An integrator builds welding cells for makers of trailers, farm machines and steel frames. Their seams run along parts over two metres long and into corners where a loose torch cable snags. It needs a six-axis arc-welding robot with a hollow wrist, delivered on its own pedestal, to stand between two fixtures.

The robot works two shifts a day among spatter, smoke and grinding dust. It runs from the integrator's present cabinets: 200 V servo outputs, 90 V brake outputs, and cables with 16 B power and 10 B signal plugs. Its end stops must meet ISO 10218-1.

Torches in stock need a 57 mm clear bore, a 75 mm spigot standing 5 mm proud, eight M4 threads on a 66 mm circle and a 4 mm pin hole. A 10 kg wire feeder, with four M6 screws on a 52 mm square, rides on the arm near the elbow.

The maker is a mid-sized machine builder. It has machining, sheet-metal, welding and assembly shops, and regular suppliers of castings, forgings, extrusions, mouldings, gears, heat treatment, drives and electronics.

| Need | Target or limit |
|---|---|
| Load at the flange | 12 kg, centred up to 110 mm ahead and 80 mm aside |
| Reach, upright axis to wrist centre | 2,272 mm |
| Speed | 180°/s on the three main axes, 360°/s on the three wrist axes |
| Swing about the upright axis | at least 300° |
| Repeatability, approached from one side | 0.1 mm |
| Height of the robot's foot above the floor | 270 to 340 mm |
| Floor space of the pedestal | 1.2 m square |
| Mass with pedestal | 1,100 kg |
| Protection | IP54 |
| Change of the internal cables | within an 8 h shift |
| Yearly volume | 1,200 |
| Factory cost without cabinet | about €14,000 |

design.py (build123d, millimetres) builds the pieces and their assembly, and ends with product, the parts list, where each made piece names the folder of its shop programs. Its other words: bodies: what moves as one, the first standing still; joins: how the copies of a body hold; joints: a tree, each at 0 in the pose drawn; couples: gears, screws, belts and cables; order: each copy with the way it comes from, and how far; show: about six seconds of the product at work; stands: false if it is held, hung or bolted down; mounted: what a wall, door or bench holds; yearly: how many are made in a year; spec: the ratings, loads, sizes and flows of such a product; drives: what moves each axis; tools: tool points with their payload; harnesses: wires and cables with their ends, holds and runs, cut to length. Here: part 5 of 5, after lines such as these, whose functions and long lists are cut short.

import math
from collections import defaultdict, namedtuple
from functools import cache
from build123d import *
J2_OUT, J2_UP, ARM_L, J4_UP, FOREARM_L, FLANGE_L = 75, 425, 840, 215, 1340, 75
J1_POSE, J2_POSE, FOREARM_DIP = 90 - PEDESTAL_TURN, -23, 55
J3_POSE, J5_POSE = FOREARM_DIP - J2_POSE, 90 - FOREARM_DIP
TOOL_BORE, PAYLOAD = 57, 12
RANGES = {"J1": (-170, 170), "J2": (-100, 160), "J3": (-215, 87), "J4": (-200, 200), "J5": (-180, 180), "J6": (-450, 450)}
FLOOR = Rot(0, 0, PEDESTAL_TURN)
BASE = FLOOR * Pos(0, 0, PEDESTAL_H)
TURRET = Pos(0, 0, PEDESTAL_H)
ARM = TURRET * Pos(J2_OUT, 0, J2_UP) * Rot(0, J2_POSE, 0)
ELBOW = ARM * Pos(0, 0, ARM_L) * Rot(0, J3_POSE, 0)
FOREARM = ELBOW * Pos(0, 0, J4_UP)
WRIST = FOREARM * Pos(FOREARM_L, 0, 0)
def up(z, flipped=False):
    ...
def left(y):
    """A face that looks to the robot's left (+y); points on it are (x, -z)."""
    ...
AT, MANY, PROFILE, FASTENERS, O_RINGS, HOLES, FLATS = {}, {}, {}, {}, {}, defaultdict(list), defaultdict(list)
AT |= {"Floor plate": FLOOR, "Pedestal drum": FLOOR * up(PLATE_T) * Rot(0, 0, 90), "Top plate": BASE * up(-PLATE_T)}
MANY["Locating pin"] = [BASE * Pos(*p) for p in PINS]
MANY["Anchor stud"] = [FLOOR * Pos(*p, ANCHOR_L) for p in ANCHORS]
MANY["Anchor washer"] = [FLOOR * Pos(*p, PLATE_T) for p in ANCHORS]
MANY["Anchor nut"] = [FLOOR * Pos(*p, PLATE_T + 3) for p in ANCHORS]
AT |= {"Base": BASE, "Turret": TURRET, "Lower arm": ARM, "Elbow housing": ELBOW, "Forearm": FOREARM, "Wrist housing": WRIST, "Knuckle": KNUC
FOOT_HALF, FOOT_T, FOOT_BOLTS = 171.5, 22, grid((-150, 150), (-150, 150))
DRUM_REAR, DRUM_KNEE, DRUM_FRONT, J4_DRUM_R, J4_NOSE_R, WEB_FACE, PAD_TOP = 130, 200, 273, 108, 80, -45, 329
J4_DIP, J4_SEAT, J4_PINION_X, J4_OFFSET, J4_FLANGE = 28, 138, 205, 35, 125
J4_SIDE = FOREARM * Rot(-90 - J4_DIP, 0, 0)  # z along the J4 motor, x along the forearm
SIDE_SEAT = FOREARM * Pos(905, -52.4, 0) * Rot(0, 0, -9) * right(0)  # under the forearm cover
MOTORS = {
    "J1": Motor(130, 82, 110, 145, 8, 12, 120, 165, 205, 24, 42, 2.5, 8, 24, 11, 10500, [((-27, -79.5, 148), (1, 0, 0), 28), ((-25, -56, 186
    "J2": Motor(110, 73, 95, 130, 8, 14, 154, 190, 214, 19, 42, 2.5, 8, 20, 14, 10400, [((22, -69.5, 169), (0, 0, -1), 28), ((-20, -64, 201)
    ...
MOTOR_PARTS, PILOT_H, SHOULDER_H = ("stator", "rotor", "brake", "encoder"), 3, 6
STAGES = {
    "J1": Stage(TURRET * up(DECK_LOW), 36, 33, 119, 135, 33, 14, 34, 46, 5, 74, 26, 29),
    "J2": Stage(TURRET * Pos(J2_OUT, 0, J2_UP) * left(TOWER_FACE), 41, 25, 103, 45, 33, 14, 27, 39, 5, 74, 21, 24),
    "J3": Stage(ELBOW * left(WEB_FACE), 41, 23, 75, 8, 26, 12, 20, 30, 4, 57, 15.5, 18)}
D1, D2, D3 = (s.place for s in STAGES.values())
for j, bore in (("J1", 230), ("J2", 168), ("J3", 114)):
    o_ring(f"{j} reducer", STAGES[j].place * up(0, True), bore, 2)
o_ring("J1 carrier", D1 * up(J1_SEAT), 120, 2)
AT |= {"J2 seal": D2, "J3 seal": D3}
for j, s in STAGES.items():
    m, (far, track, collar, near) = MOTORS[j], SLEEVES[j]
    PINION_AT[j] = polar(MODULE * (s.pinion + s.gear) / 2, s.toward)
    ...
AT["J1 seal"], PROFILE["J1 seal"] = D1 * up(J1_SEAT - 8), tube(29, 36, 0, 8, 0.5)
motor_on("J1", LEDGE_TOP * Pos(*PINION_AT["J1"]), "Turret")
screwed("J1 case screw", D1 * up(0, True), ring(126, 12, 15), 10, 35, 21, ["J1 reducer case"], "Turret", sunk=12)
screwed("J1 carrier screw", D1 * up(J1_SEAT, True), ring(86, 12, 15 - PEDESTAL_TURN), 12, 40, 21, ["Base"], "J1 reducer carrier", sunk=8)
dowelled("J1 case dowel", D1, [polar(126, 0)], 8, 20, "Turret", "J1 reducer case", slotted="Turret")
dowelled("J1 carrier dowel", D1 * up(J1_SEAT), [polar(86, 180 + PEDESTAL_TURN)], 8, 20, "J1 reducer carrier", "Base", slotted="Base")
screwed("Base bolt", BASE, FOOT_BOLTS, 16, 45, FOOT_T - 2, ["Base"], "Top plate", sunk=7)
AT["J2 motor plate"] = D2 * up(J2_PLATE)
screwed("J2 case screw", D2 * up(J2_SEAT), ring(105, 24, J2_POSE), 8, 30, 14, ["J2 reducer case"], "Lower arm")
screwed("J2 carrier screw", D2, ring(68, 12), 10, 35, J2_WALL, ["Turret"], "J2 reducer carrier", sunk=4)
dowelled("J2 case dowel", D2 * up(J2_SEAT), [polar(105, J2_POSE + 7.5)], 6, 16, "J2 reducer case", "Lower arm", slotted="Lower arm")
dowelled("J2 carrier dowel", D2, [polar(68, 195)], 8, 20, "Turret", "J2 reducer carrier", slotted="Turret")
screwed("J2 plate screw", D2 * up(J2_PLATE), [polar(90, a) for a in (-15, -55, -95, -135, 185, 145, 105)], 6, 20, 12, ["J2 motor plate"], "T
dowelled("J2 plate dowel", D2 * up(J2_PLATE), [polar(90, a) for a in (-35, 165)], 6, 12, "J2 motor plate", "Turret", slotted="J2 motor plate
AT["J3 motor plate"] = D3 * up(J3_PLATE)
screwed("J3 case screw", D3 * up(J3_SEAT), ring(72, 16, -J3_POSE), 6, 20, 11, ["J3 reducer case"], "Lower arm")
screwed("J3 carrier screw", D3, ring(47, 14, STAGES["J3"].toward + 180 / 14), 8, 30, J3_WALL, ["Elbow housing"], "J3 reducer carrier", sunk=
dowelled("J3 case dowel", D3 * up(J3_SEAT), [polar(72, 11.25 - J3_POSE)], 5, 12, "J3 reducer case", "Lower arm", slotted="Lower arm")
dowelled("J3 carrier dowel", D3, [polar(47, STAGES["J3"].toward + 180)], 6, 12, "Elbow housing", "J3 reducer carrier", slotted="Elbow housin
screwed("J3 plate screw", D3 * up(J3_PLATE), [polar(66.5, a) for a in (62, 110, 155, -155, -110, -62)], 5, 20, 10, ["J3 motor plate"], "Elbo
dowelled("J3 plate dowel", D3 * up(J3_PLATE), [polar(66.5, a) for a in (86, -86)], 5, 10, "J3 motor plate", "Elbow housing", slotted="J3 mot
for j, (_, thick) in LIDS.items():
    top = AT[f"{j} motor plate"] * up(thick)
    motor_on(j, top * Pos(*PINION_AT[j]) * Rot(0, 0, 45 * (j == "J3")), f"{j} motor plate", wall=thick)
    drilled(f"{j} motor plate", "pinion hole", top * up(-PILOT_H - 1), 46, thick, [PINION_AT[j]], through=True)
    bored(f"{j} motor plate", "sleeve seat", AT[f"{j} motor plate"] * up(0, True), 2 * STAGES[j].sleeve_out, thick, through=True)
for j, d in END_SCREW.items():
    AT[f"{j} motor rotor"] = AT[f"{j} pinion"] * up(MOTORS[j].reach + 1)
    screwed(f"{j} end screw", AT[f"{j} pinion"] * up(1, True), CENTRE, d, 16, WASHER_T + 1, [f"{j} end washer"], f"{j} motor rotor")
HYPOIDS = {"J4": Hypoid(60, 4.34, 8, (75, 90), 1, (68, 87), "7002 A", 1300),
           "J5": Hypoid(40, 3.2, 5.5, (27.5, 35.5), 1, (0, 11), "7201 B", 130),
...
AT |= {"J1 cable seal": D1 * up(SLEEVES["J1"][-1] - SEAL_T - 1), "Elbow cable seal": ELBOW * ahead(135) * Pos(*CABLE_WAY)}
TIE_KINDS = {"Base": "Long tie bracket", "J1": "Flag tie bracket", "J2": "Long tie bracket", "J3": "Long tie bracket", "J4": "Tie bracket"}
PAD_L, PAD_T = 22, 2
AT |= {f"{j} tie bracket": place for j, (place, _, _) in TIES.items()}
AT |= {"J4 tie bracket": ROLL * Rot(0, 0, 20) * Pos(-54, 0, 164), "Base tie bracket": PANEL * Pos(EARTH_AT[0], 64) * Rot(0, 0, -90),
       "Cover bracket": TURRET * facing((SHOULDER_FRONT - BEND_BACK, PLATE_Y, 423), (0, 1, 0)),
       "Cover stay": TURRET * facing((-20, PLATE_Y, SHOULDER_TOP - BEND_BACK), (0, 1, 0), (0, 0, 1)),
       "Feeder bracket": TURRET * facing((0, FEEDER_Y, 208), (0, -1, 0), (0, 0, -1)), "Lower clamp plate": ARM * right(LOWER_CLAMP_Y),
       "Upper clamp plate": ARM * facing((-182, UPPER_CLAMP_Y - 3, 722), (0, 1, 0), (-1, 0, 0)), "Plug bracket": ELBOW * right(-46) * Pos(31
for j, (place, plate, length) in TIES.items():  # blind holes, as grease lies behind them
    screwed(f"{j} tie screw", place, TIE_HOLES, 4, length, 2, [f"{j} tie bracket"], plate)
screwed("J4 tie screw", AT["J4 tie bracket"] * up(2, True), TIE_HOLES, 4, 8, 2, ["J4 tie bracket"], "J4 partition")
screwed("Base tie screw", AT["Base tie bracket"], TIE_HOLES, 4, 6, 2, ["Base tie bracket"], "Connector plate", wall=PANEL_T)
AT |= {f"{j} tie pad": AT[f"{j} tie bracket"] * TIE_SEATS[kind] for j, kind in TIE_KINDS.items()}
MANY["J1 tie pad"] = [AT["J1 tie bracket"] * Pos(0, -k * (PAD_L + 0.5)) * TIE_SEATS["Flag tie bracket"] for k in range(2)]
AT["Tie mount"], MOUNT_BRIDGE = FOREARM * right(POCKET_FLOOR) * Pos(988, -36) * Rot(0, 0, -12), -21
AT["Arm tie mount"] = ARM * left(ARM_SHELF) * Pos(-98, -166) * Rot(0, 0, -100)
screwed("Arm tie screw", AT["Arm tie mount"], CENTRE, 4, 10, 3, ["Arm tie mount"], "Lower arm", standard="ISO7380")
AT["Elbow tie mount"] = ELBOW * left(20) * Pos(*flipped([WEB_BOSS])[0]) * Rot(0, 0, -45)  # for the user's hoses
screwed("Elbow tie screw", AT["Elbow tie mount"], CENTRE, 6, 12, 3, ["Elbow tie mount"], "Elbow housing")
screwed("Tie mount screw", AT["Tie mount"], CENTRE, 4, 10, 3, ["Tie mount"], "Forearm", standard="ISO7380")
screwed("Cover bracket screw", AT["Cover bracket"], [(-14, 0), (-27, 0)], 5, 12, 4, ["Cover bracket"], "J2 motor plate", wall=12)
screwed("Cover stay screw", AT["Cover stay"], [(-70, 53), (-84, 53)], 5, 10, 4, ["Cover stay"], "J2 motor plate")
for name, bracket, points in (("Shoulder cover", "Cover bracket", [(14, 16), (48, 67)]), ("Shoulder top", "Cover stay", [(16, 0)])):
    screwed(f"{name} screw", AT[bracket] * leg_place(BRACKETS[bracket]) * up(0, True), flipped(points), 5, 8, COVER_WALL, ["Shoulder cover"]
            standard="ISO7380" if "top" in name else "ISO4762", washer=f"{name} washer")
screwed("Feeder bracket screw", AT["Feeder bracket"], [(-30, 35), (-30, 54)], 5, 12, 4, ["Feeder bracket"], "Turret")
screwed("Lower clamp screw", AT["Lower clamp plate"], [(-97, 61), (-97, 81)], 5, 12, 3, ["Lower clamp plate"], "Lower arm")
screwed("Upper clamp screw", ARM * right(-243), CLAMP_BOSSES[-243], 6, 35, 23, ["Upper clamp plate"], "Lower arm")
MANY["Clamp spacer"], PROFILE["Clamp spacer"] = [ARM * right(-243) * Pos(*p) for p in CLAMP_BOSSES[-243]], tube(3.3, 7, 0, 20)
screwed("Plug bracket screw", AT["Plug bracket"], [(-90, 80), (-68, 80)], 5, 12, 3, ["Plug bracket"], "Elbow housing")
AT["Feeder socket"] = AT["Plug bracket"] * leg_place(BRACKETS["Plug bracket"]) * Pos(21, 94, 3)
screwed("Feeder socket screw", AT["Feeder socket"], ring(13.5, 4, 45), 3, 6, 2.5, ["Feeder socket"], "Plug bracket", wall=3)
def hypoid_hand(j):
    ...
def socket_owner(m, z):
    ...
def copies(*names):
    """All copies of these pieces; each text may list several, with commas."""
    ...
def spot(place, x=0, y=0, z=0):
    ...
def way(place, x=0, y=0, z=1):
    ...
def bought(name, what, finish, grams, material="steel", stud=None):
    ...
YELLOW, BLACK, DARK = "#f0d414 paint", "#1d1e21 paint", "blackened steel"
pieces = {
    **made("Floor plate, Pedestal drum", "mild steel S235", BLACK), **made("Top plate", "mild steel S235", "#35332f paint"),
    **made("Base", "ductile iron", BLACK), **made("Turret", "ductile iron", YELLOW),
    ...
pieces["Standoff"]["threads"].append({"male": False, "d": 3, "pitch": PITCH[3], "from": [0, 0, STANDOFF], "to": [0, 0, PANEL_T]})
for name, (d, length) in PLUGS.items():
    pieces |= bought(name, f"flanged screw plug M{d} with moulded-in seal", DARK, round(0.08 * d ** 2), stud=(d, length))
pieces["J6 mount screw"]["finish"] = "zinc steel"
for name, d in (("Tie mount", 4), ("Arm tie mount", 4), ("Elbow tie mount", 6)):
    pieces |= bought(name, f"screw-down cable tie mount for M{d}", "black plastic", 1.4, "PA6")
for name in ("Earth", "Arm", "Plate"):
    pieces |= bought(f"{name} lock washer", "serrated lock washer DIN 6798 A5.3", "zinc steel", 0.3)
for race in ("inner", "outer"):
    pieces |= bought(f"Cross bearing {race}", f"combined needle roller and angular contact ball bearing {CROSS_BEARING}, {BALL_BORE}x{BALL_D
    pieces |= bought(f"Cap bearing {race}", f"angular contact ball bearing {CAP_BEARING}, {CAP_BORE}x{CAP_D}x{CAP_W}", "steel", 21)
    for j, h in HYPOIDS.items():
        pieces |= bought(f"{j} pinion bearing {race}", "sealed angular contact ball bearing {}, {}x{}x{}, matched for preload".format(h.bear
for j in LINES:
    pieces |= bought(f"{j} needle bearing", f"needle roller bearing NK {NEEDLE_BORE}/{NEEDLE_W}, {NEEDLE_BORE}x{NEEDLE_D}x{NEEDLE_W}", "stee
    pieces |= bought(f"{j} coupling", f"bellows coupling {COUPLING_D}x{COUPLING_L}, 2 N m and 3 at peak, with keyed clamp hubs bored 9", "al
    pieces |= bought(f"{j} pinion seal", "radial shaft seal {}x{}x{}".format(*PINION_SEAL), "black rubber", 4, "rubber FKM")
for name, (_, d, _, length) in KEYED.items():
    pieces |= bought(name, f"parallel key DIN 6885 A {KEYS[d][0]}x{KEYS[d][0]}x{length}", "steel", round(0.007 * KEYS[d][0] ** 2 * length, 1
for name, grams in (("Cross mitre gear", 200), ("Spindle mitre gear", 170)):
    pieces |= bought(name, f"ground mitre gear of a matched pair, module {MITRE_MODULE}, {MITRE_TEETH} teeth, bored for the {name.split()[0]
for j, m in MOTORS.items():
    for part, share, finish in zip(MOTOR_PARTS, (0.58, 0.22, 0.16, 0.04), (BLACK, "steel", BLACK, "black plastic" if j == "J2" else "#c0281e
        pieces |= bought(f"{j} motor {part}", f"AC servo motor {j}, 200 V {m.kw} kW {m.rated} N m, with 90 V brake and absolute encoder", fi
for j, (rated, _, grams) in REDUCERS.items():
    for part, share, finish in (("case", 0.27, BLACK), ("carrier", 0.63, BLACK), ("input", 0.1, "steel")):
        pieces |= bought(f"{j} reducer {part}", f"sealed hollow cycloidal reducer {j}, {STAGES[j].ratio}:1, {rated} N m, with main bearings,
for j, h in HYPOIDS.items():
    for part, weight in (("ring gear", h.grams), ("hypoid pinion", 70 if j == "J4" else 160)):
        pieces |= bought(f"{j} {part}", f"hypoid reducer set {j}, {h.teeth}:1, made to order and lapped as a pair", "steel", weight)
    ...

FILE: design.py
for j, size, grams in (("J4", "88x158x22, made to order", 2100), ("J5", "35x95x15, bolt circles {} and {}, inner holes drilled plain to order".format(*J5_CIRCLES), 620), ("J6", "70x86x8", 100)):
    for race in ("outer", "inner"):
        pieces |= bought(f"{j} bearing {race}", f"sealed crossed roller bearing {size}", DARK, grams // 2)


def motor_case(j):
    return f"{j} motor stator, {j} motor brake, {j} motor encoder, {j} motor screw" + f", {j} motor O-ring" * (f"{j} motor O-ring" in O_RINGS)


bodies = {
    "base": copies("Floor plate, Base"),
    "turret": copies("Turret, J1 reducer case, J1 case screw, J1 case dowel, J1 sleeve, J2 reducer carrier, J2 carrier screw, J2 carrier dowel, J2 motor plate, J2 plate screw",
                     "J2 plate dowel, J2 sleeve, J1 tie bracket, J1 tie screw, J2 tie bracket, J2 tie screw, Cover bracket, Cover bracket screw, Cover stay, Cover stay screw",
                     "Shoulder cover, Shoulder cover screw, Shoulder top screw, Feeder bracket, Feeder bracket screw, Eye bolt, Turret plug",
                     "J1 reducer O-ring, J2 reducer O-ring, J1 stop pin, Ledge plate, Ledge plate screw, J1 tie pad, J2 tie pad, J1 cable seal, Shoulder cover washer, Shoulder top washer",
                     motor_case("J1"), motor_case("J2")),
    "lower arm": copies("Lower arm, J2 reducer case, J2 case screw, J2 case dowel, J3 reducer case, J3 case screw, J3 case dowel, J2 bumper, J2 seal, J3 seal",
                        "Lower clamp plate, Lower clamp screw, Upper clamp plate, Upper clamp screw, Clamp spacer, Arm tie mount, Arm tie screw, Arm earth screw, Arm lock washer",
                        "J2 stop pin, J2 stop screw, Arm lid, Arm lid screw"),
    "elbow": copies("Elbow housing, J3 reducer carrier, J3 carrier screw, J3 carrier dowel, J3 motor plate, J3 plate screw, J3 plate dowel, J3 sleeve, J3 tie bracket, J3 tie screw",
                    "J3 cover, J3 cover screw, J4 cover, J4 cover screw, J4 bearing outer, J4 bearing screw, J4 pinion bearing outer, J4 partition, J4 seal, J4 tie bracket, J4 tie screw",
                    "Rear plate, Rear plate screw, Liner, Liner bush, Bush screw, Plug bracket, Plug bracket screw, Feeder socket, Feeder socket screw, J3 bumper, Elbow plug",
                    "J3 reducer O-ring, J3 carrier washer, J4 bearing O-ring, J4 pinion shim, J4 ring nut, J3 stop pin, J3 tie pad, J4 tie pad, J4 gasket, J4 cover spacer, Elbow cable seal",
                    "Elbow tie mount, Elbow tie screw", motor_case("J3"), motor_case("J4")),
    "forearm": copies("Forearm, Forearm screw, J4 bearing inner, J4 hub, J4 ring gear, J4 ring screw, Liner guide, Tie mount, Tie mount screw, Forearm cover, Forearm cover screw",
                      "J5 motor mount, J5 mount screw, J6 motor mount, J6 mount screw, Wrist housing, Wrist screw, Wrist inner screw, Wrist dowel, J5 pinion bearing outer",
                      "J6 pinion bearing outer, J5 needle bearing, J6 needle bearing, J5 ring nut, J6 ring nut, Forearm lining, J5 bearing outer, J5 bearing screw, J5 cap, J5 cap screw",
                      "J5 cap O-ring, Forearm gasket, Forearm cover spacer, J4 ring shim, J5 pinion shim, J6 pinion shim, Wrist plug, J5 pinion seal, J6 pinion seal, Cap bearing outer, Cap shim",
                      motor_case("J5"), motor_case("J6")),
    "knuckle": copies("Knuckle, J5 hub, J5 hub screw, J5 bearing inner, J5 ring gear, J5 ring screw, Cross bearing outer, J6 bearing outer, J6 retainer, J6 retainer screw",
                      "J6 seal, J6 spindle seal, J5 seal, J6 retainer O-ring, J5 ring shim, Knuckle plug"),
    "flange": copies("Tool flange, Flange screw, J6 spindle, J6 bearing inner, Spindle mitre gear, Mitre dowel, Mitre shim, Flange dowel"),
    "cross shaft": copies("Cross shaft, Cross mitre gear, Cross shim, Cross bearing inner, Cap bearing inner, J6 ring gear, Ring key, Cross washer, Cross screw"),
    **{f"{j} input": copies(f"{j} reducer input, {j} centre gear, {j} gear screw") for j in STAGES},
    **{f"{j} rotor": copies(f"{j} motor rotor, {j} pinion, {j} end washer, {j} end screw") for j in STAGES},
    **{f"{j} rotor": copies(f"{j} motor rotor, {j} hypoid pinion, {j} pinion bearing inner, {j} lock nut") for j in HYPOIDS}}
bodies["J5 rotor"] += copies("J5 drive shaft, J5 coupling, Coupling key, Pinion key")
bodies["J6 rotor"] += copies("J6 coupling")


def hinge(name, on, moves, place, limits=None, pose=0):
    return {"name": name, "type": "hinge", "on": on, "moves": moves, "at": spot(place), "axis": way(place), **({"range": [v - pose for v in limits]} if limits else {})}


joints = [
    hinge("J1", "base", "turret", D1 * up(-20), RANGES["J1"], J1_POSE),
    hinge("J2", "turret", "lower arm", D2 * up(-35), RANGES["J2"], J2_POSE),
    hinge("J3", "lower arm", "elbow", D3 * up(-42), RANGES["J3"], J3_POSE),
    hinge("J4", "elbow", "forearm", ROLL * up(DRUM_FRONT + 10), RANGES["J4"]),
    hinge("J5", "forearm", "knuckle", WRIST * left(-55), RANGES["J5"], J5_POSE),
    hinge("J6", "knuckle", "flange", SPIN * up(J6_IN + 4), RANGES["J6"]),
    hinge("cross shaft", "knuckle", "cross shaft", CROSS * up(54)),
    *(hinge(f"{j} input", on, f"{j} input", STAGES[j].place) for j, on in zip(STAGES, ("turret", "turret", "elbow"))),
    *(hinge(f"{j} rotor", on, f"{j} rotor", AT[f"{j} motor rotor"]) for j, on in zip(MOTORS, ("turret", "turret", "elbow", "elbow", "forearm", "forearm")))]
couples = [
    *({"follows": f"{j} input", "drive": j, "ratio": s.ratio, "between": copies(f"{j} reducer input, {j} reducer {'carrier' if j == 'J1' else 'case'}"), "unit": True}
      for j, s in STAGES.items()),
    *({"follows": f"{j} rotor", "drive": f"{j} input", "ratio": -s.gear / s.pinion, "between": copies(f"{j} pinion, {j} centre gear")} for j, s in STAGES.items()),
    {"follows": "cross shaft", "drive": "J6", "ratio": -1, "between": copies("Cross mitre gear, Spindle mitre gear")},
    *({"follows": f"{j} rotor", "drive": drive, "ratio": sense * HYPOIDS[j].teeth, "between": copies(f"{j} hypoid pinion, {j} ring gear")}
      for j, drive, sense in (("J4", "J4", 1), ("J5", "J5", -1), ("J6", "cross shaft", -1)))]


def hypoid_gearing(j):
    """Torque out over torque in, from the forces on a flank at the middle of the ring's face. Each set passes on 68%, and can be driven back up to a friction of 0.08."""
    h, offset = HYPOIDS[j], abs(LINES[j][1]) if j in LINES else J4_OFFSET
    slope, flank, along = math.atan(h.lead / (2 * math.pi * h.radius)), math.cos(math.radians(20)), math.sqrt((sum(h.face) / 2) ** 2 - offset ** 2)
    across, thrust = flank * math.sin(slope) + HYPOID_FRICTION * math.cos(slope), flank * math.cos(slope) - HYPOID_FRICTION * math.sin(slope)
    return (offset * thrust + along * across) / (h.radius * across)


GEARING = {j: 0.85 * s.ratio * s.gear / s.pinion for j, s in STAGES.items()} | {j: hypoid_gearing(j) for j in HYPOIDS}  # with the losses
SPEEDS = {"J1": 210, "J2": 210, "J3": 265, "J4": 420, "J5": 450, "J6": 720}
drives = [{"joint": j, "by": copies(f"{j} motor stator, {j} motor rotor"), "rated": int(m.rated * GEARING[j]), "peak": int(m.peak * GEARING[j]), "speed": SPEEDS[j], "brake": True,
           **({"with": "J5"} if j == "J6" else {})} for j, m in MOTORS.items()]
# Anaerobic compounds have no piece or join of their own: thread locker on all screws but those of covers and earths, retaining compound on the sleeves and
# the partition, flange sealant under the motor plates, the rear plate, the wrist housing, the J5 bearing, the J4 and J5 hubs and the tool flange
joins = [
    ["Pedestal drum-1", "Floor plate-1", "weld"], ["Top plate-1", "Pedestal drum-1", "weld"],  # MAG fillets all round the outside
    *([*copies(pair), "press"] for pair in ("J1 sleeve, Turret", "J2 sleeve, J2 motor plate", "J3 sleeve, J3 motor plate", "J1 seal, Base", "J4 seal, J4 partition", "J6 seal, J6 retainer",
                                            "J2 seal, J2 reducer case", "J3 seal, J3 reducer case", "J4 partition, Elbow housing", "Spindle mitre gear, J6 spindle",
                                            "J6 spindle seal, Knuckle", "J5 seal, J5 hub", "J5 needle bearing, Wrist housing", "J6 needle bearing, Wrist housing",
                                            "J5 pinion seal, Wrist housing", "J6 pinion seal, Wrist housing", "Cap bearing inner, J6 ring gear", "Cap bearing outer, J5 cap", "Cross bearing outer, J5 hub",
                                            "Cross mitre gear, Cross shaft", "Forearm lining, J4 hub", "J1 stop pin, Turret", "J3 stop pin, Elbow housing",
                                            "J2 bumper, J2 stop pin", "J3 bumper, J3 stop pin", "J1 cable seal, J1 sleeve", "Elbow cable seal, Elbow housing")),
    *([pad, f"{j} tie bracket-1", "glue"] for j in TIE_KINDS for pad in copies(f"{j} tie pad")),
    *([coupling, f"{shaft}-1", "clamp"] for coupling, shafts in (("J5 coupling-1", ("J5 hypoid pinion", "J5 drive shaft")), ("J5 coupling-2", ("J5 drive shaft", "J5 motor rotor")),
                                                                 ("J6 coupling-1", ("J6 hypoid pinion", "J6 motor rotor"))) for shaft in shafts),
    ["Liner guide-1", "Forearm-1", "snap"], ["Liner-1", "Liner bush-1", "glue"],
    *([race, f"{j} hypoid pinion-1", "press"] for j in HYPOIDS for race in copies(f"{j} pinion bearing inner")),
    *([pin, "Top plate-1", "press"] for pin in copies("Locating pin"))]


# ---------------------------------------------------------------- order of assembly
def put(names, place=None, travel=60):
    """A step: pieces, or a group, come from along the z of a place; from the other side if the travel is negative."""
    step = {"put": [names] if names[0] == "@" else copies(names)}
    return step | ({"from": way(place, z=travel), "travel": abs(travel)} if place else {})


def fit(*names):
    """Screws, dowels and fittings, each along its own axis."""
    steps = []
    for name in names:
        ways = defaultdict(list)
        for copy, place in zip(copies(name), MANY[name]):
            ways[tuple(way(place))].append(copy)
        steps += [{"put": some, "from": list(axis), "travel": FASTENERS[name].length + 3 if name in FASTENERS else 70 if "Anchor" in name else 22} for axis, some in ways.items()]
    return steps


def unit(name, place, travel, *steps):
    return [{"group": name, "steps": list(steps)}, put("@" + name, place, travel)]


def ball(name, k, place, travel):
    return {**put(f"{name} inner", place, travel), "put": [f"{name} inner-{k}", f"{name} outer-{k}"]}


def motor(j):
    return ", ".join(f"{j} motor {part}" for part in MOTOR_PARTS)


def reducer(j):
    return f"{j} reducer case, {j} reducer carrier, {j} reducer input"


def main_motor(j):
    place = STAGES[j].place
    return [*unit(f"{j} motor", place, 80, put(motor(j)), put(f"{j} motor O-ring", place, -45), put(f"{j} pinion", place, -45), put(f"{j} end washer", place, -10),
                  *fit(f"{j} end screw")), *fit(f"{j} motor screw")]

def gear_room(j):
    place = STAGES[j].place
    return [*fit(f"{j} carrier screw"), put(f"{j} centre gear", place), *fit(f"{j} gear screw", f"{j} plate dowel"),
            *unit(f"{j} lid", place, 140, put(f"{j} motor plate"), put(f"{j} sleeve", place, -20)), *fit(f"{j} plate screw"), *main_motor(j)]


def hypoid_pinion(j, travel):
    """The J5 pinion comes after its ring, and is screwed into mesh."""
    place = AT[f"{j} hypoid pinion"]
    group, step = unit(f"{j} pinion shaft", place, travel, put(f"{j} hypoid pinion"), *(ball(f"{j} pinion bearing", k, place, 55) for k in (1, 2)), put(f"{j} lock nut", place, 35))
    screwing = {"lead": hypoid_hand(j) * HYPOIDS[j].lead, "at": spot(place)} if j == "J5" else {}
    return [put(f"{j} pinion shim", place, travel), group, step | screwing, put(f"{j} ring nut", place, 35)]


def put_one(copy, place, travel=60):
    return put(copy, place, travel) | {"put": [copy]}


def wrist_motor(j, before=(), after=()):
    """It goes down into the pocket, then forward into its pinion's coupling and up to its shoulder. before, after: what is fitted to it before its mount, and after."""
    place = AT[f"{j} motor rotor"]
    steps = [put(motor(j)), *before, put(f"{j} motor mount", place, -40), *fit(f"{j} motor screw"), *after]
    return [{"group": f"{j} drive", "steps": steps}, {"put": [f"@{j} drive"], "path": [[12 * v for v in way(place)], [90 * v for v in way(BEND)]]}, *fit(f"{j} mount screw")]


def bracket(name, screw, travel=30):
    return [put(name, AT[name], travel), *fit(screw)]


def tie_bracket(j, travel=30):
    return [*unit(f"{j} tie", AT[f"{j} tie bracket"], travel, put(f"{j} tie bracket"), put(f"{j} tie pad", AT[f"{j} tie pad"], 10)), *fit(f"{j} tie screw")]


SHAFT = AT["J5 drive shaft"]
order = [
    put("Floor plate"), put("Pedestal drum", FLOOR), put("Top plate", FLOOR), put("Anchor stud", FLOOR), *fit("Anchor washer", "Anchor nut", "Locating pin"),
    *unit("swivel", FLOOR, 100, put("Turret"), put("J1 sleeve", D1, -90), put("J1 stop pin", D1, -50), *bracket("Ledge plate", "Ledge plate screw"),
          *unit("J1 reducer", D1, -140, put(reducer("J1")), put("J1 case dowel", D1), put("J1 centre gear", D1), *fit("J1 gear screw"), put("J1 reducer O-ring", D1)), *fit("J1 case screw"), put("J1 carrier dowel", D1, -20),
          *unit("foot", D1, -80, put("Base"), put("J1 seal", D1), put("J1 carrier O-ring", D1), put("J1 stop", BASE), *fit("J1 stop screw")), *fit("J1 carrier screw")),
    *({"put": [bolt], "path": [[0, 0, 52], [250 * v for v in way(BASE, x, 0, 0)]]} for bolt, (x, _) in zip(copies("Base bolt"), FOOT_BOLTS)), *fit("Eye bolt"),
    *unit("arm", D2, -120, put("Lower arm"), *bracket("J2 stop pin", "J2 stop screw"), put("J2 bumper", J2_STOP),
          *bracket("Arm tie mount", "Arm tie screw", 110), put("Arm lock washer", ARM_EARTH, 110), put("Arm earth screw", ARM_EARTH, 110),
          *unit("J2 reducer", D2, 100, put(reducer("J2")), put("J2 seal", D2, -20), put("J2 case dowel", D2, -65), put("J2 reducer O-ring", D2)),
          *unit("J3 reducer", D3, 60, put(reducer("J3")), put("J3 seal", D3, -20), put("J3 case dowel", D3, -50), put("J3 reducer O-ring", D3)),
          *fit("J2 case screw", "J3 case screw", "J2 carrier dowel", "J3 carrier dowel")),
    *gear_room("J2"), *tie_bracket("J1"), *tie_bracket("J2"),
    *bracket("Cover bracket", "Cover bracket screw"), *bracket("Cover stay", "Cover stay screw"), *main_motor("J1"),
    *unit("elbow", D3, 100, put("Elbow housing"), put("J3 stop pin", J3_STOP), put("J3 bumper", J3_STOP),
          *unit("J4 bearing", ROLL, 60, put("J4 bearing outer, J4 bearing inner"), put("J4 bearing O-ring", ROLL, -20)),
          *fit("J4 bearing screw"), put("J4 hub", ROLL, -150), put("Forearm lining", ROLL), put("Forearm", ROLL, 620), *fit("Forearm screw"),
          put("J4 ring shim", ROLL, -80), *hypoid_pinion("J4", 80),
          put("J4 ring gear", ROLL, -80), *fit("J4 ring screw"), *unit("J4 motor", J4_DRIVE, 60, put(motor("J4")), put("J4 motor O-ring", J4_DRIVE, -25)), *fit("J4 motor screw"),
          *unit("partition", ROLL, -60, put("J4 partition"), put("J4 seal", ROLL, -20)),
          put("Liner guide", ROLL, -900), *tie_bracket("J4", -90), *bracket("Tie mount", "Tie mount screw", 60)),
    *fit("J3 carrier washer"), *gear_room("J3"), *tie_bracket("J3"),
    # The wrist housing is bolted on before the hand, which then stands over its screws.
    *unit("wrist", ROLL, 60, put("Wrist housing"), put("J5 needle bearing, J6 needle bearing", ROLL, -100), put("J5 pinion seal, J6 pinion seal", ROLL, -100),
          put("J5 bearing outer, J5 bearing inner", BEND, -30), *fit("J5 bearing screw"), put("J5 ring shim", CROSS), put("J5 ring gear", CROSS),
          *hypoid_pinion("J5", 130), *hypoid_pinion("J6", 130), put_one("J5 coupling-1", SHAFT, 30), put("J6 coupling", SHAFT, 30), put("Wrist dowel", ROLL, -15)),
    *fit("Wrist screw", "Wrist inner screw"),
    *unit("hand", CROSS, -70, put("Knuckle"), put("J6 spindle seal", SPIN, 40),
          *unit("spindle", SPIN, 50, put("J6 spindle"), *fit("Mitre dowel", "Flange dowel"), put("Mitre shim", SPIN, -30), put("Spindle mitre gear", SPIN, -30),
                put("J6 bearing outer, J6 bearing inner", SPIN, 20), put("Tool flange", SPIN, 20), *fit("Flange screw")), put("J6 retainer O-ring", SPIN, 20),
          *unit("retainer", SPIN, 20, put("J6 retainer"), put("J6 seal", SPIN, 15)), *fit("J6 retainer screw"),
          *unit("cross drive", CROSS, 40, put("J5 hub"), ball("Cross bearing", 1, CROSS, 25),
                *unit("cross gear", CROSS, -70, put("Cross shaft"), put("Cross mitre gear", CROSS, 70), put_one("Cross shim-1", CROSS)),
                put_one("Cross shim-2", CROSS), put("Ring key", AT["Ring key"], 8)), *fit("J5 hub screw"), put("J5 seal", CROSS)),
    *fit("J5 ring screw"), *unit("J6 gear", CROSS, 60, put("J6 ring gear"), ball("Cap bearing", 1, CROSS, 15)), put("Cross washer", CROSS), *fit("Cross screw"),
    *unit("cap", BEND, 60, put("J5 cap"), put("Cap shim", BEND, -15), put("J5 cap O-ring", BEND, -10)), *fit("J5 cap screw"),
    *wrist_motor("J6"),
    *wrist_motor("J5", [put_one("J5 coupling-2", SHAFT, -20)], unit("drive shaft", SHAFT, -20, put("J5 drive shaft"), put("Pinion key, Coupling key", AT["Pinion key"], 10))),
    *bracket("Feeder bracket", "Feeder bracket screw"), *bracket("Lower clamp plate", "Lower clamp screw"), *bracket("Elbow tie mount", "Elbow tie screw", 15),
    *unit("feeder outlet", AT["Plug bracket"], 30, put("Plug bracket"), *bracket("Feeder socket", "Feeder socket screw")), *fit("Plug bracket screw"),
    *fit("Clamp spacer"), *bracket("Upper clamp plate", "Upper clamp screw", -30),
    *unit("panel", PANEL, -100, put("Connector plate"), *bracket("Power socket", "Power socket screw"), *bracket("Signal socket", "Signal socket screw"), *fit("Standoff", "Earth lock washer", "Earth screw"),
          *bracket("Battery box", "Battery box screw"), *bracket("Encoder board", "Board screw"), *tie_bracket("Base"), put("Connector gasket", PANEL, 120)),
    *fit("Plate lock washer", "Connector plate screw", *PLUGS), put("J1 cable seal", D1, 20), put("Elbow cable seal", ROLL, -25), *bracket("Arm lid", "Arm lid screw"),
    *unit("rear lid", ROLL, -900, put("Rear plate"), put("Liner bush", ROLL, -20), *fit("Bush screw"), put("Liner", ROLL, 20)), *fit("Rear plate screw"),
    put("Forearm gasket", SIDE_SEAT, 80), put("Forearm cover spacer", SIDE_SEAT, 80), *bracket("Forearm cover", "Forearm cover screw", 80),
    *bracket("J3 cover", "J3 cover screw", 170), put("J4 gasket", J4_SIDE, 100),
    put("J4 cover spacer", J4_SIDE, 100), *bracket("J4 cover", "J4 cover screw", 100),
    *bracket("Shoulder cover", "Shoulder cover washer", 260), *fit("Shoulder cover screw", "Shoulder top washer", "Shoulder top screw")]


# ---------------------------------------------------------------- wiring
# The controller's cabinet, which is left out, holds the six-axis amplifier, the brake outputs and the stop circuit that cuts both.
#   3 x 200 V from the amplifier, through the power socket to each motor: J1 11 A, J2 14 A, J3 7 A, J4 to J6 2.5 to 2.8 A; up to three times that at peak
#   90 V DC from the brake outputs, through the power socket to each brake: 0.4 A; without it the springs hold the axis
#   5 V 0.6 A and one serial pair an encoder, from the amplifier through the signal socket and the encoder board
#   6 V from the battery box through the encoder board, to keep the encoders' counts; its resistor holds a short to 27 mA, and its diode bars charging
#   42 V 4 A from the welding source, through the power socket and the outer conduit to the wire feeder's socket at the elbow
#   earth from the power socket to the connector plate, to each motor, and to the lower arm, which carries no motor; the cabinet fuses each supply
#   each encoder cable's screen from the encoder's case to the encoder board, which its four brass standoffs earth on the connector plate
POWER_WIRE = {"J1": "AWG14", "J2": "AWG12", "J3": "AWG16", "J4": "AWG22", "J5": "AWG22", "J6": "AWG22"}
# J1 to J4 have sealed round plugs (IP67), so the shoulder and J3 covers are only guards. J5 and J6 plug in inside the forearm's gasketed pocket.
MOTOR_PLUGS = {"J1": ("M23 6", "M12 8"), "J2": ("M23 6", "M12 8"), "J3": ("M17 6", "M12 8"), "J4": ("M12 power 6", "M8 8")}
ENCODER_PINS = {j: ("J2" if k < 3 else "J3", 6 * (k % 3)) for k, j in enumerate(MOTORS)}  # the board's header, and the pins before its own
SIGNAL_NETS = [net for j in MOTORS for net in (f"RQ_{j}", f"XRQ_{j}")] + ["+5V", "+5V", "0V", "0V", "PE", "PE"]
SCREEN_PIN = 19  # on the board's headers, the first after the cores


def encoder_nets(j):
    return [f"RQ_{j}", f"XRQ_{j}", "+5V", "0V", "VBAT", "0V"]


def end(piece, by, place, at=(0, 0, 0), out=(0, 0, 1), **more):
    return {"on": f"{piece}-1", "by": by, "at": spot(place, *at), "out": way(place, *out), "row": way(place, 0, 1, 0), **more}


def motor_ends(j):
    m, plugs = MOTORS[j], MOTOR_PLUGS.get(j, ("Micro-Fit 2x3", "DF11 2x4"))
    return {f"{j} {what}": end(f"{j} motor {socket_owner(m, at[2])}", plug, AT[f"{j} motor stator"], Vector(at) + Vector(out) * size / 2, out,
                               row=way(AT[f"{j} motor stator"], 0, not out[1], out[1]), keyed="by the length of its branch")
            for what, plug, (at, out, size) in zip(("power", "encoder"), plugs, m.sockets)}


def tie(piece, place, at, along):
    return {"tie": f"{piece}-1", "at": spot(place, *at), "along": way(place, *along)}


def bracket_tie(where, bundle):
    """A bundle of that diameter, tied along the padded bar of a tie bracket."""
    return tie(f"{where} tie pad", AT[f"{where} tie pad"], (0, 0, PAD_T + 0.3 + bundle / 2), (1, 0, 0))


def led(place, *points):
    return [spot(place, *p) for p in points]


def run(cover, start, length, stop, *points):
    return {"via": [start, length, *points, stop], **({"cover": cover} if cover else {})}


# It is drawn through the built arm before the connector plate, the arm's lid and the covers go on. Through J1, J2 and J3 its fine-stranded wires lie
# loose, so that each twists by itself; the ties beside a joint are closed with that joint at the middle of its travel.
# Of each encoder's lines only the serial pair is screened: 2.2 across, it bears 820 degrees a metre. On the stretches along their axes,
# J1 asks 770 (220 mm, up to the foam seal), J2 500 and J3 630.
arm_harness = {
    "name": "Arm", "after": "Upper clamp screw-1",
    "ends": {"power": end("Connector plate", "heavy-duty 42", AT["Power socket"], (0, 0, -10), (0, 0, -1), drawn="Power socket-1", amps=16, fitted_in_place=True, keyed="by the size of its housing"),
             "earth": end("Earth screw", "ring M5", PANEL * Pos(*EARTH_AT, LOCK_WASHER_T), out=(-1, 0, 0), row=way(PANEL)),
             "arm earth": end("Arm earth screw", "ring M5", ARM_EARTH * up(LOCK_WASHER_T), out=(0, -1, 0), row=way(ARM_EARTH)),
             "board J2": {"board": "Encoder board-1", "ref": "J2"}, "board J3": {"board": "Encoder board-1", "ref": "J3"},
             "feeder": end("Plug bracket", "M17 4", AT["Feeder socket"], (0, 0, 20), drawn="Feeder socket-1", fitted_in_place=True),
             **{name: plug for j in MOTORS for name, plug in motor_ends(j).items()}},
    "holds": {"base": bracket_tie("Base", 16), "turret": bracket_tie("J1", 16) | {"after": "Connector plate screw-1"}, "shoulder": bracket_tie("J2", 11.5),
              "arm": tie("Arm tie mount", AT["Arm tie mount"], (MOUNT_BRIDGE, 0, 13), (1, 0, 0)),
              "elbow": bracket_tie("J3", 11.5), "hood": {"at": spot(ELBOW, -46, 98, 27), "along": way(ELBOW, 0, -1, 0.1)},
              "pocket": {"at": spot(AT["Elbow cable seal"], z=SEAL_T), "along": way(ELBOW, 1, 0, 0.2)}, "drum": bracket_tie("J4", 8),
              "forearm": tie("Tie mount", AT["Tie mount"], (MOUNT_BRIDGE, 0, 11.3), (1, 0, 0)),
              "conduit": {"at": spot(TURRET, -62, -14, 398), "along": way(TURRET, -1, -0.15, -0.3)},
              "deck": tie("Feeder bracket", TURRET, (0, -214, 215), (1, -1.08, 0.12)),
              "lower clamp": tie("Lower clamp plate", ARM, (-130, -276, 71.5), (-0.26, 0, 1)),
              "upper clamp": tie("Upper clamp plate", ARM, (-132, -252, 724.5), (0.25, 0, 1))},
    "runs": [
        run("ties", "power", 160, "base"), run("", "earth", 138, "base", *led(BASE, (-12, 145, 44), (6, 100, 48))),
        run("", "board J2", 112, "base", *led(BASE, (40, 102, 53))), run("", "board J3", 102, "base", *led(BASE, (40, 102, 50))),
        run("", "base", 404, "turret", *led(BASE, (10, 20, 55), (1, 0, 90), (0, 0, 220)), *led(TURRET, (-2, 0, 295), (6, 4, 360))),
        run("sleeve", "turret", 85, "J1 power", *led(TURRET, (2, 8, 438))), run("sleeve", "turret", 135, "J1 encoder", *led(TURRET, (8, 16, 448), (-14, 22, 478))),
        run("sleeve", "turret", 276, "J2 power", *led(TURRET, (24, 6, 450), (75, -2, 478), (135, 0, 464), (162, 18, 434))),
        run("sleeve", "turret", 250, "J2 encoder", *led(TURRET, (26, 16, 446), (72, 24, 468), (114, 48, 444), (123, 85, 422))),
        run("braid", "turret", 360, "shoulder", *led(TURRET, (13, 26, 460), (20, 80, 505), (45, 145, 495), (70, 152, 448), (75, 110, 432))),
        run("", "shoulder", 462, "arm", *led(ARM, (0, -60, 2), (0, -165, 0), (-20, -208, 24), (-70, -212, 78))),
        run("braid", "arm", 985, "elbow", *led(ARM, (-102, -204, 300), (-100, -198, 450), (-82, -188, 620), (-50, -170, 740), (-14, -153, 816), (0, -115, 840), (0, -20, 840))),
        run("", "arm", 100, "arm earth", *led(ARM, (-109, -210, 204))),
        run("", "elbow", 110, "hood", *led(ELBOW, (-22, 143, 11))), run("sleeve", "hood", 135, "J3 power", *led(ELBOW, (-8, 54, 34))), run("sleeve", "hood", 130, "J3 encoder", *led(ELBOW, (-12, 66, 24))),
        run("braid", "hood", 260, "pocket", *led(ELBOW, (-36, 44, 54), (20, 28, 62), (90, 28, 65))),
        run("sleeve", "pocket", 115, "J4 power", *led(J4_SIDE, (165, 112, 112))), run("sleeve", "pocket", 175, "J4 encoder", *led(J4_SIDE, (172, 112, 112), (178, 108, 175))),
        run("braid", "pocket", 250, "drum", *led(ELBOW, (162, 36, 92), (154, 36, 122), (144, 24, 156), (141, -10, 168), (156, -35, 187))),
        run("braid", "drum", 852, "forearm", *led(FOREARM, (280, -35, -14), (450, -14, -36), (620, -37, 11), (780, -22, -32), (900, -35, -16))),
        run("", "forearm", 60, "J5 power"), run("", "forearm", 48, "J5 encoder"), run("sleeve", "forearm", 99, "J6 power"), run("", "forearm", 94, "J6 encoder"),
        run("sleeve", "turret", 112, "conduit", *led(TURRET, (0, 4, 424), (-30, -7, 414))),
        run("conduit 16", "conduit", 455, "deck", *led(TURRET, (-131, -24, 361), (-168, -48, 295), (-152, -81, 230), (-122, -111, 202), (-85, -141, 199), (-49, -172, 204))),
        run("conduit 16", "deck", 490, "lower clamp", *led(TURRET, (70, -272, 234), (126, -298, 294), (102, -308, 355), (29, -305, 381))),
        run("conduit 16", "lower clamp", 672, "upper clamp", *led(ARM, (-166, -272, 218), (-188, -268, 389), (-174, -260, 545))),
        run("conduit 16", "upper clamp", 565, "feeder", *led(ARM, (-108, -250, 776), (-51, -250, 803), (19, -242, 793), (84, -200, 744), (132, -130, 666)))],
    "wires": [["PE", "power.41", "earth.1", "AWG14 PTFE 600 V green-yellow"], ["PE", "power.42", "arm earth.1", "AWG18 PTFE flex 600 V green-yellow"],
              *([net, f"power.{36 + pin}", f"feeder.{pin}", f"AWG18 PTFE flex {colour}", 4]
                for pin, (net, colour) in enumerate((("FEED+", "brown"), ("FEED-", "blue"), ("GAS+", "white"), ("GAS-", "black")), 1))],
    "cables": []}
for k, (j, m) in enumerate(MOTORS.items()):
    cores = [(f"U_{j}", "red", m.amps), (f"V_{j}", "white", m.amps), (f"W_{j}", "black", m.amps), ("PE", "green-yellow", 0), (f"BK+_{j}", "orange", 0.4), (f"BK-_{j}", "blue", 0.4)]
    arm_harness["wires"] += [[net, f"power.{6 * k + pin}", f"{j} power.{pin}", f"{POWER_WIRE[j] if pin < 5 or j == 'J4' else 'AWG24'} PTFE flex 600 V {colour}", amps]
                             for pin, (net, colour, amps) in enumerate(cores, 1)]
    header, before = ENCODER_PINS[j]
    lines = list(enumerate(zip(encoder_nets(j), ("white", "brown", "red", "black", "pink", "grey")), 1))
    arm_harness["wires"] += [[net, f"board {header}.{before + pin}", f"{j} encoder.{pin}", f"AWG26 PTFE flex 600 V {colour}", 0.1] for pin, (net, colour) in lines[2:]]
    arm_harness["cables"].append({"kind": "3x0.08 screened torsion robot cable: a twisted pair and the screen's drain wire", "d": 2.2, "from": f"board {header}", "to": f"{j} encoder",
                                  "cores": [*([net, str(before + pin), str(pin), colour, 0.1] for pin, (net, colour) in lines[:2]), ["PE", str(SCREEN_PIN + k % 3), "7", "green-yellow", 0]]})
harnesses = [
    {"name": "Signal", "after": "Base tie screw-1",
     "ends": {"socket": end("Connector plate", "heavy-duty 42", AT["Signal socket"], (0, 0, -10), (0, 0, -1), drawn="Signal socket-1", amps=10, keyed="by the size of its housing"),
              "board": {"board": "Encoder board-1", "ref": "J1"}},
     "runs": [{"via": ["socket", 140, *led(BASE, (-6, 120, 100), (26, 108, 112), (55, 122, 110)), "board"], "cover": "twisted"}],
     "wires": [[net, f"socket.{pin}", f"board.{pin}", "AWG24 " + {"+5V": "red", "0V": "black", "PE": "green-yellow"}.get(net, "white" if pin % 2 else "brown"), 0.3] for pin, net in enumerate(SIGNAL_NETS, 1)]},
    {"name": "Battery", "after": "Base tie screw-1",
     "ends": {"box": end("Battery box", "lead", AT["Battery box"], (0, -BATTERY_NOSE, -PANEL_T - 4), (0, 0, -1), pitch=2), "board": {"board": "Encoder board-1", "ref": "J4"}},
     "runs": [{"via": ["box", 55, *led(BASE, (64, 134, 44), (68, 130, 56)), "board"], "cover": "twisted"}],
     "wires": [["+6V", "box.1", "board.1", "AWG24 red", 0.01], ["0V", "box.2", "board.2", "AWG24 black", 0.01]]},
    arm_harness]

product = {
    "name": "Six-axis hollow-wrist arc welding robot, 12 kg, 2272 mm",
    "yearly": 1200,
    "pieces": pieces, "bodies": bodies, "joins": joins, "joints": joints, "couples": couples, "drives": drives, "order": order, "harnesses": harnesses,
    "tools": [{"on": "Tool flange-1", "at": spot(SPIN, z=FLANGE_L), "payload_kg": PAYLOAD}],
    "stands": False, "mounted": copies("Floor plate, Anchor stud"),
    "show": [{"move": {"J1": 25, "J2": 48, "J3": -62, "J4": 35, "J5": 15, "J6": -90}, "seconds": 1.2},
             {"move": {"J1": -20, "J2": 48, "J3": -62, "J4": -35, "J5": 15, "J6": 90}, "seconds": 1.6, "steady": True},
             {"move": {"J1": -85, "J2": 15, "J3": -90, "J4": 90, "J5": -80, "J6": 0}, "seconds": 1},
             {"move": {"J1": -150, "J2": 42, "J3": -58, "J4": 0, "J5": 16, "J6": -230}, "seconds": 1},
             {"move": {"J6": 230}, "seconds": 1.2, "steady": True},
             {"move": {j: 0 for j in MOTORS}, "seconds": 1.5}],
    "spec": {"grams": 250000 + 715000, "volts": 200, "ip": 54},
}
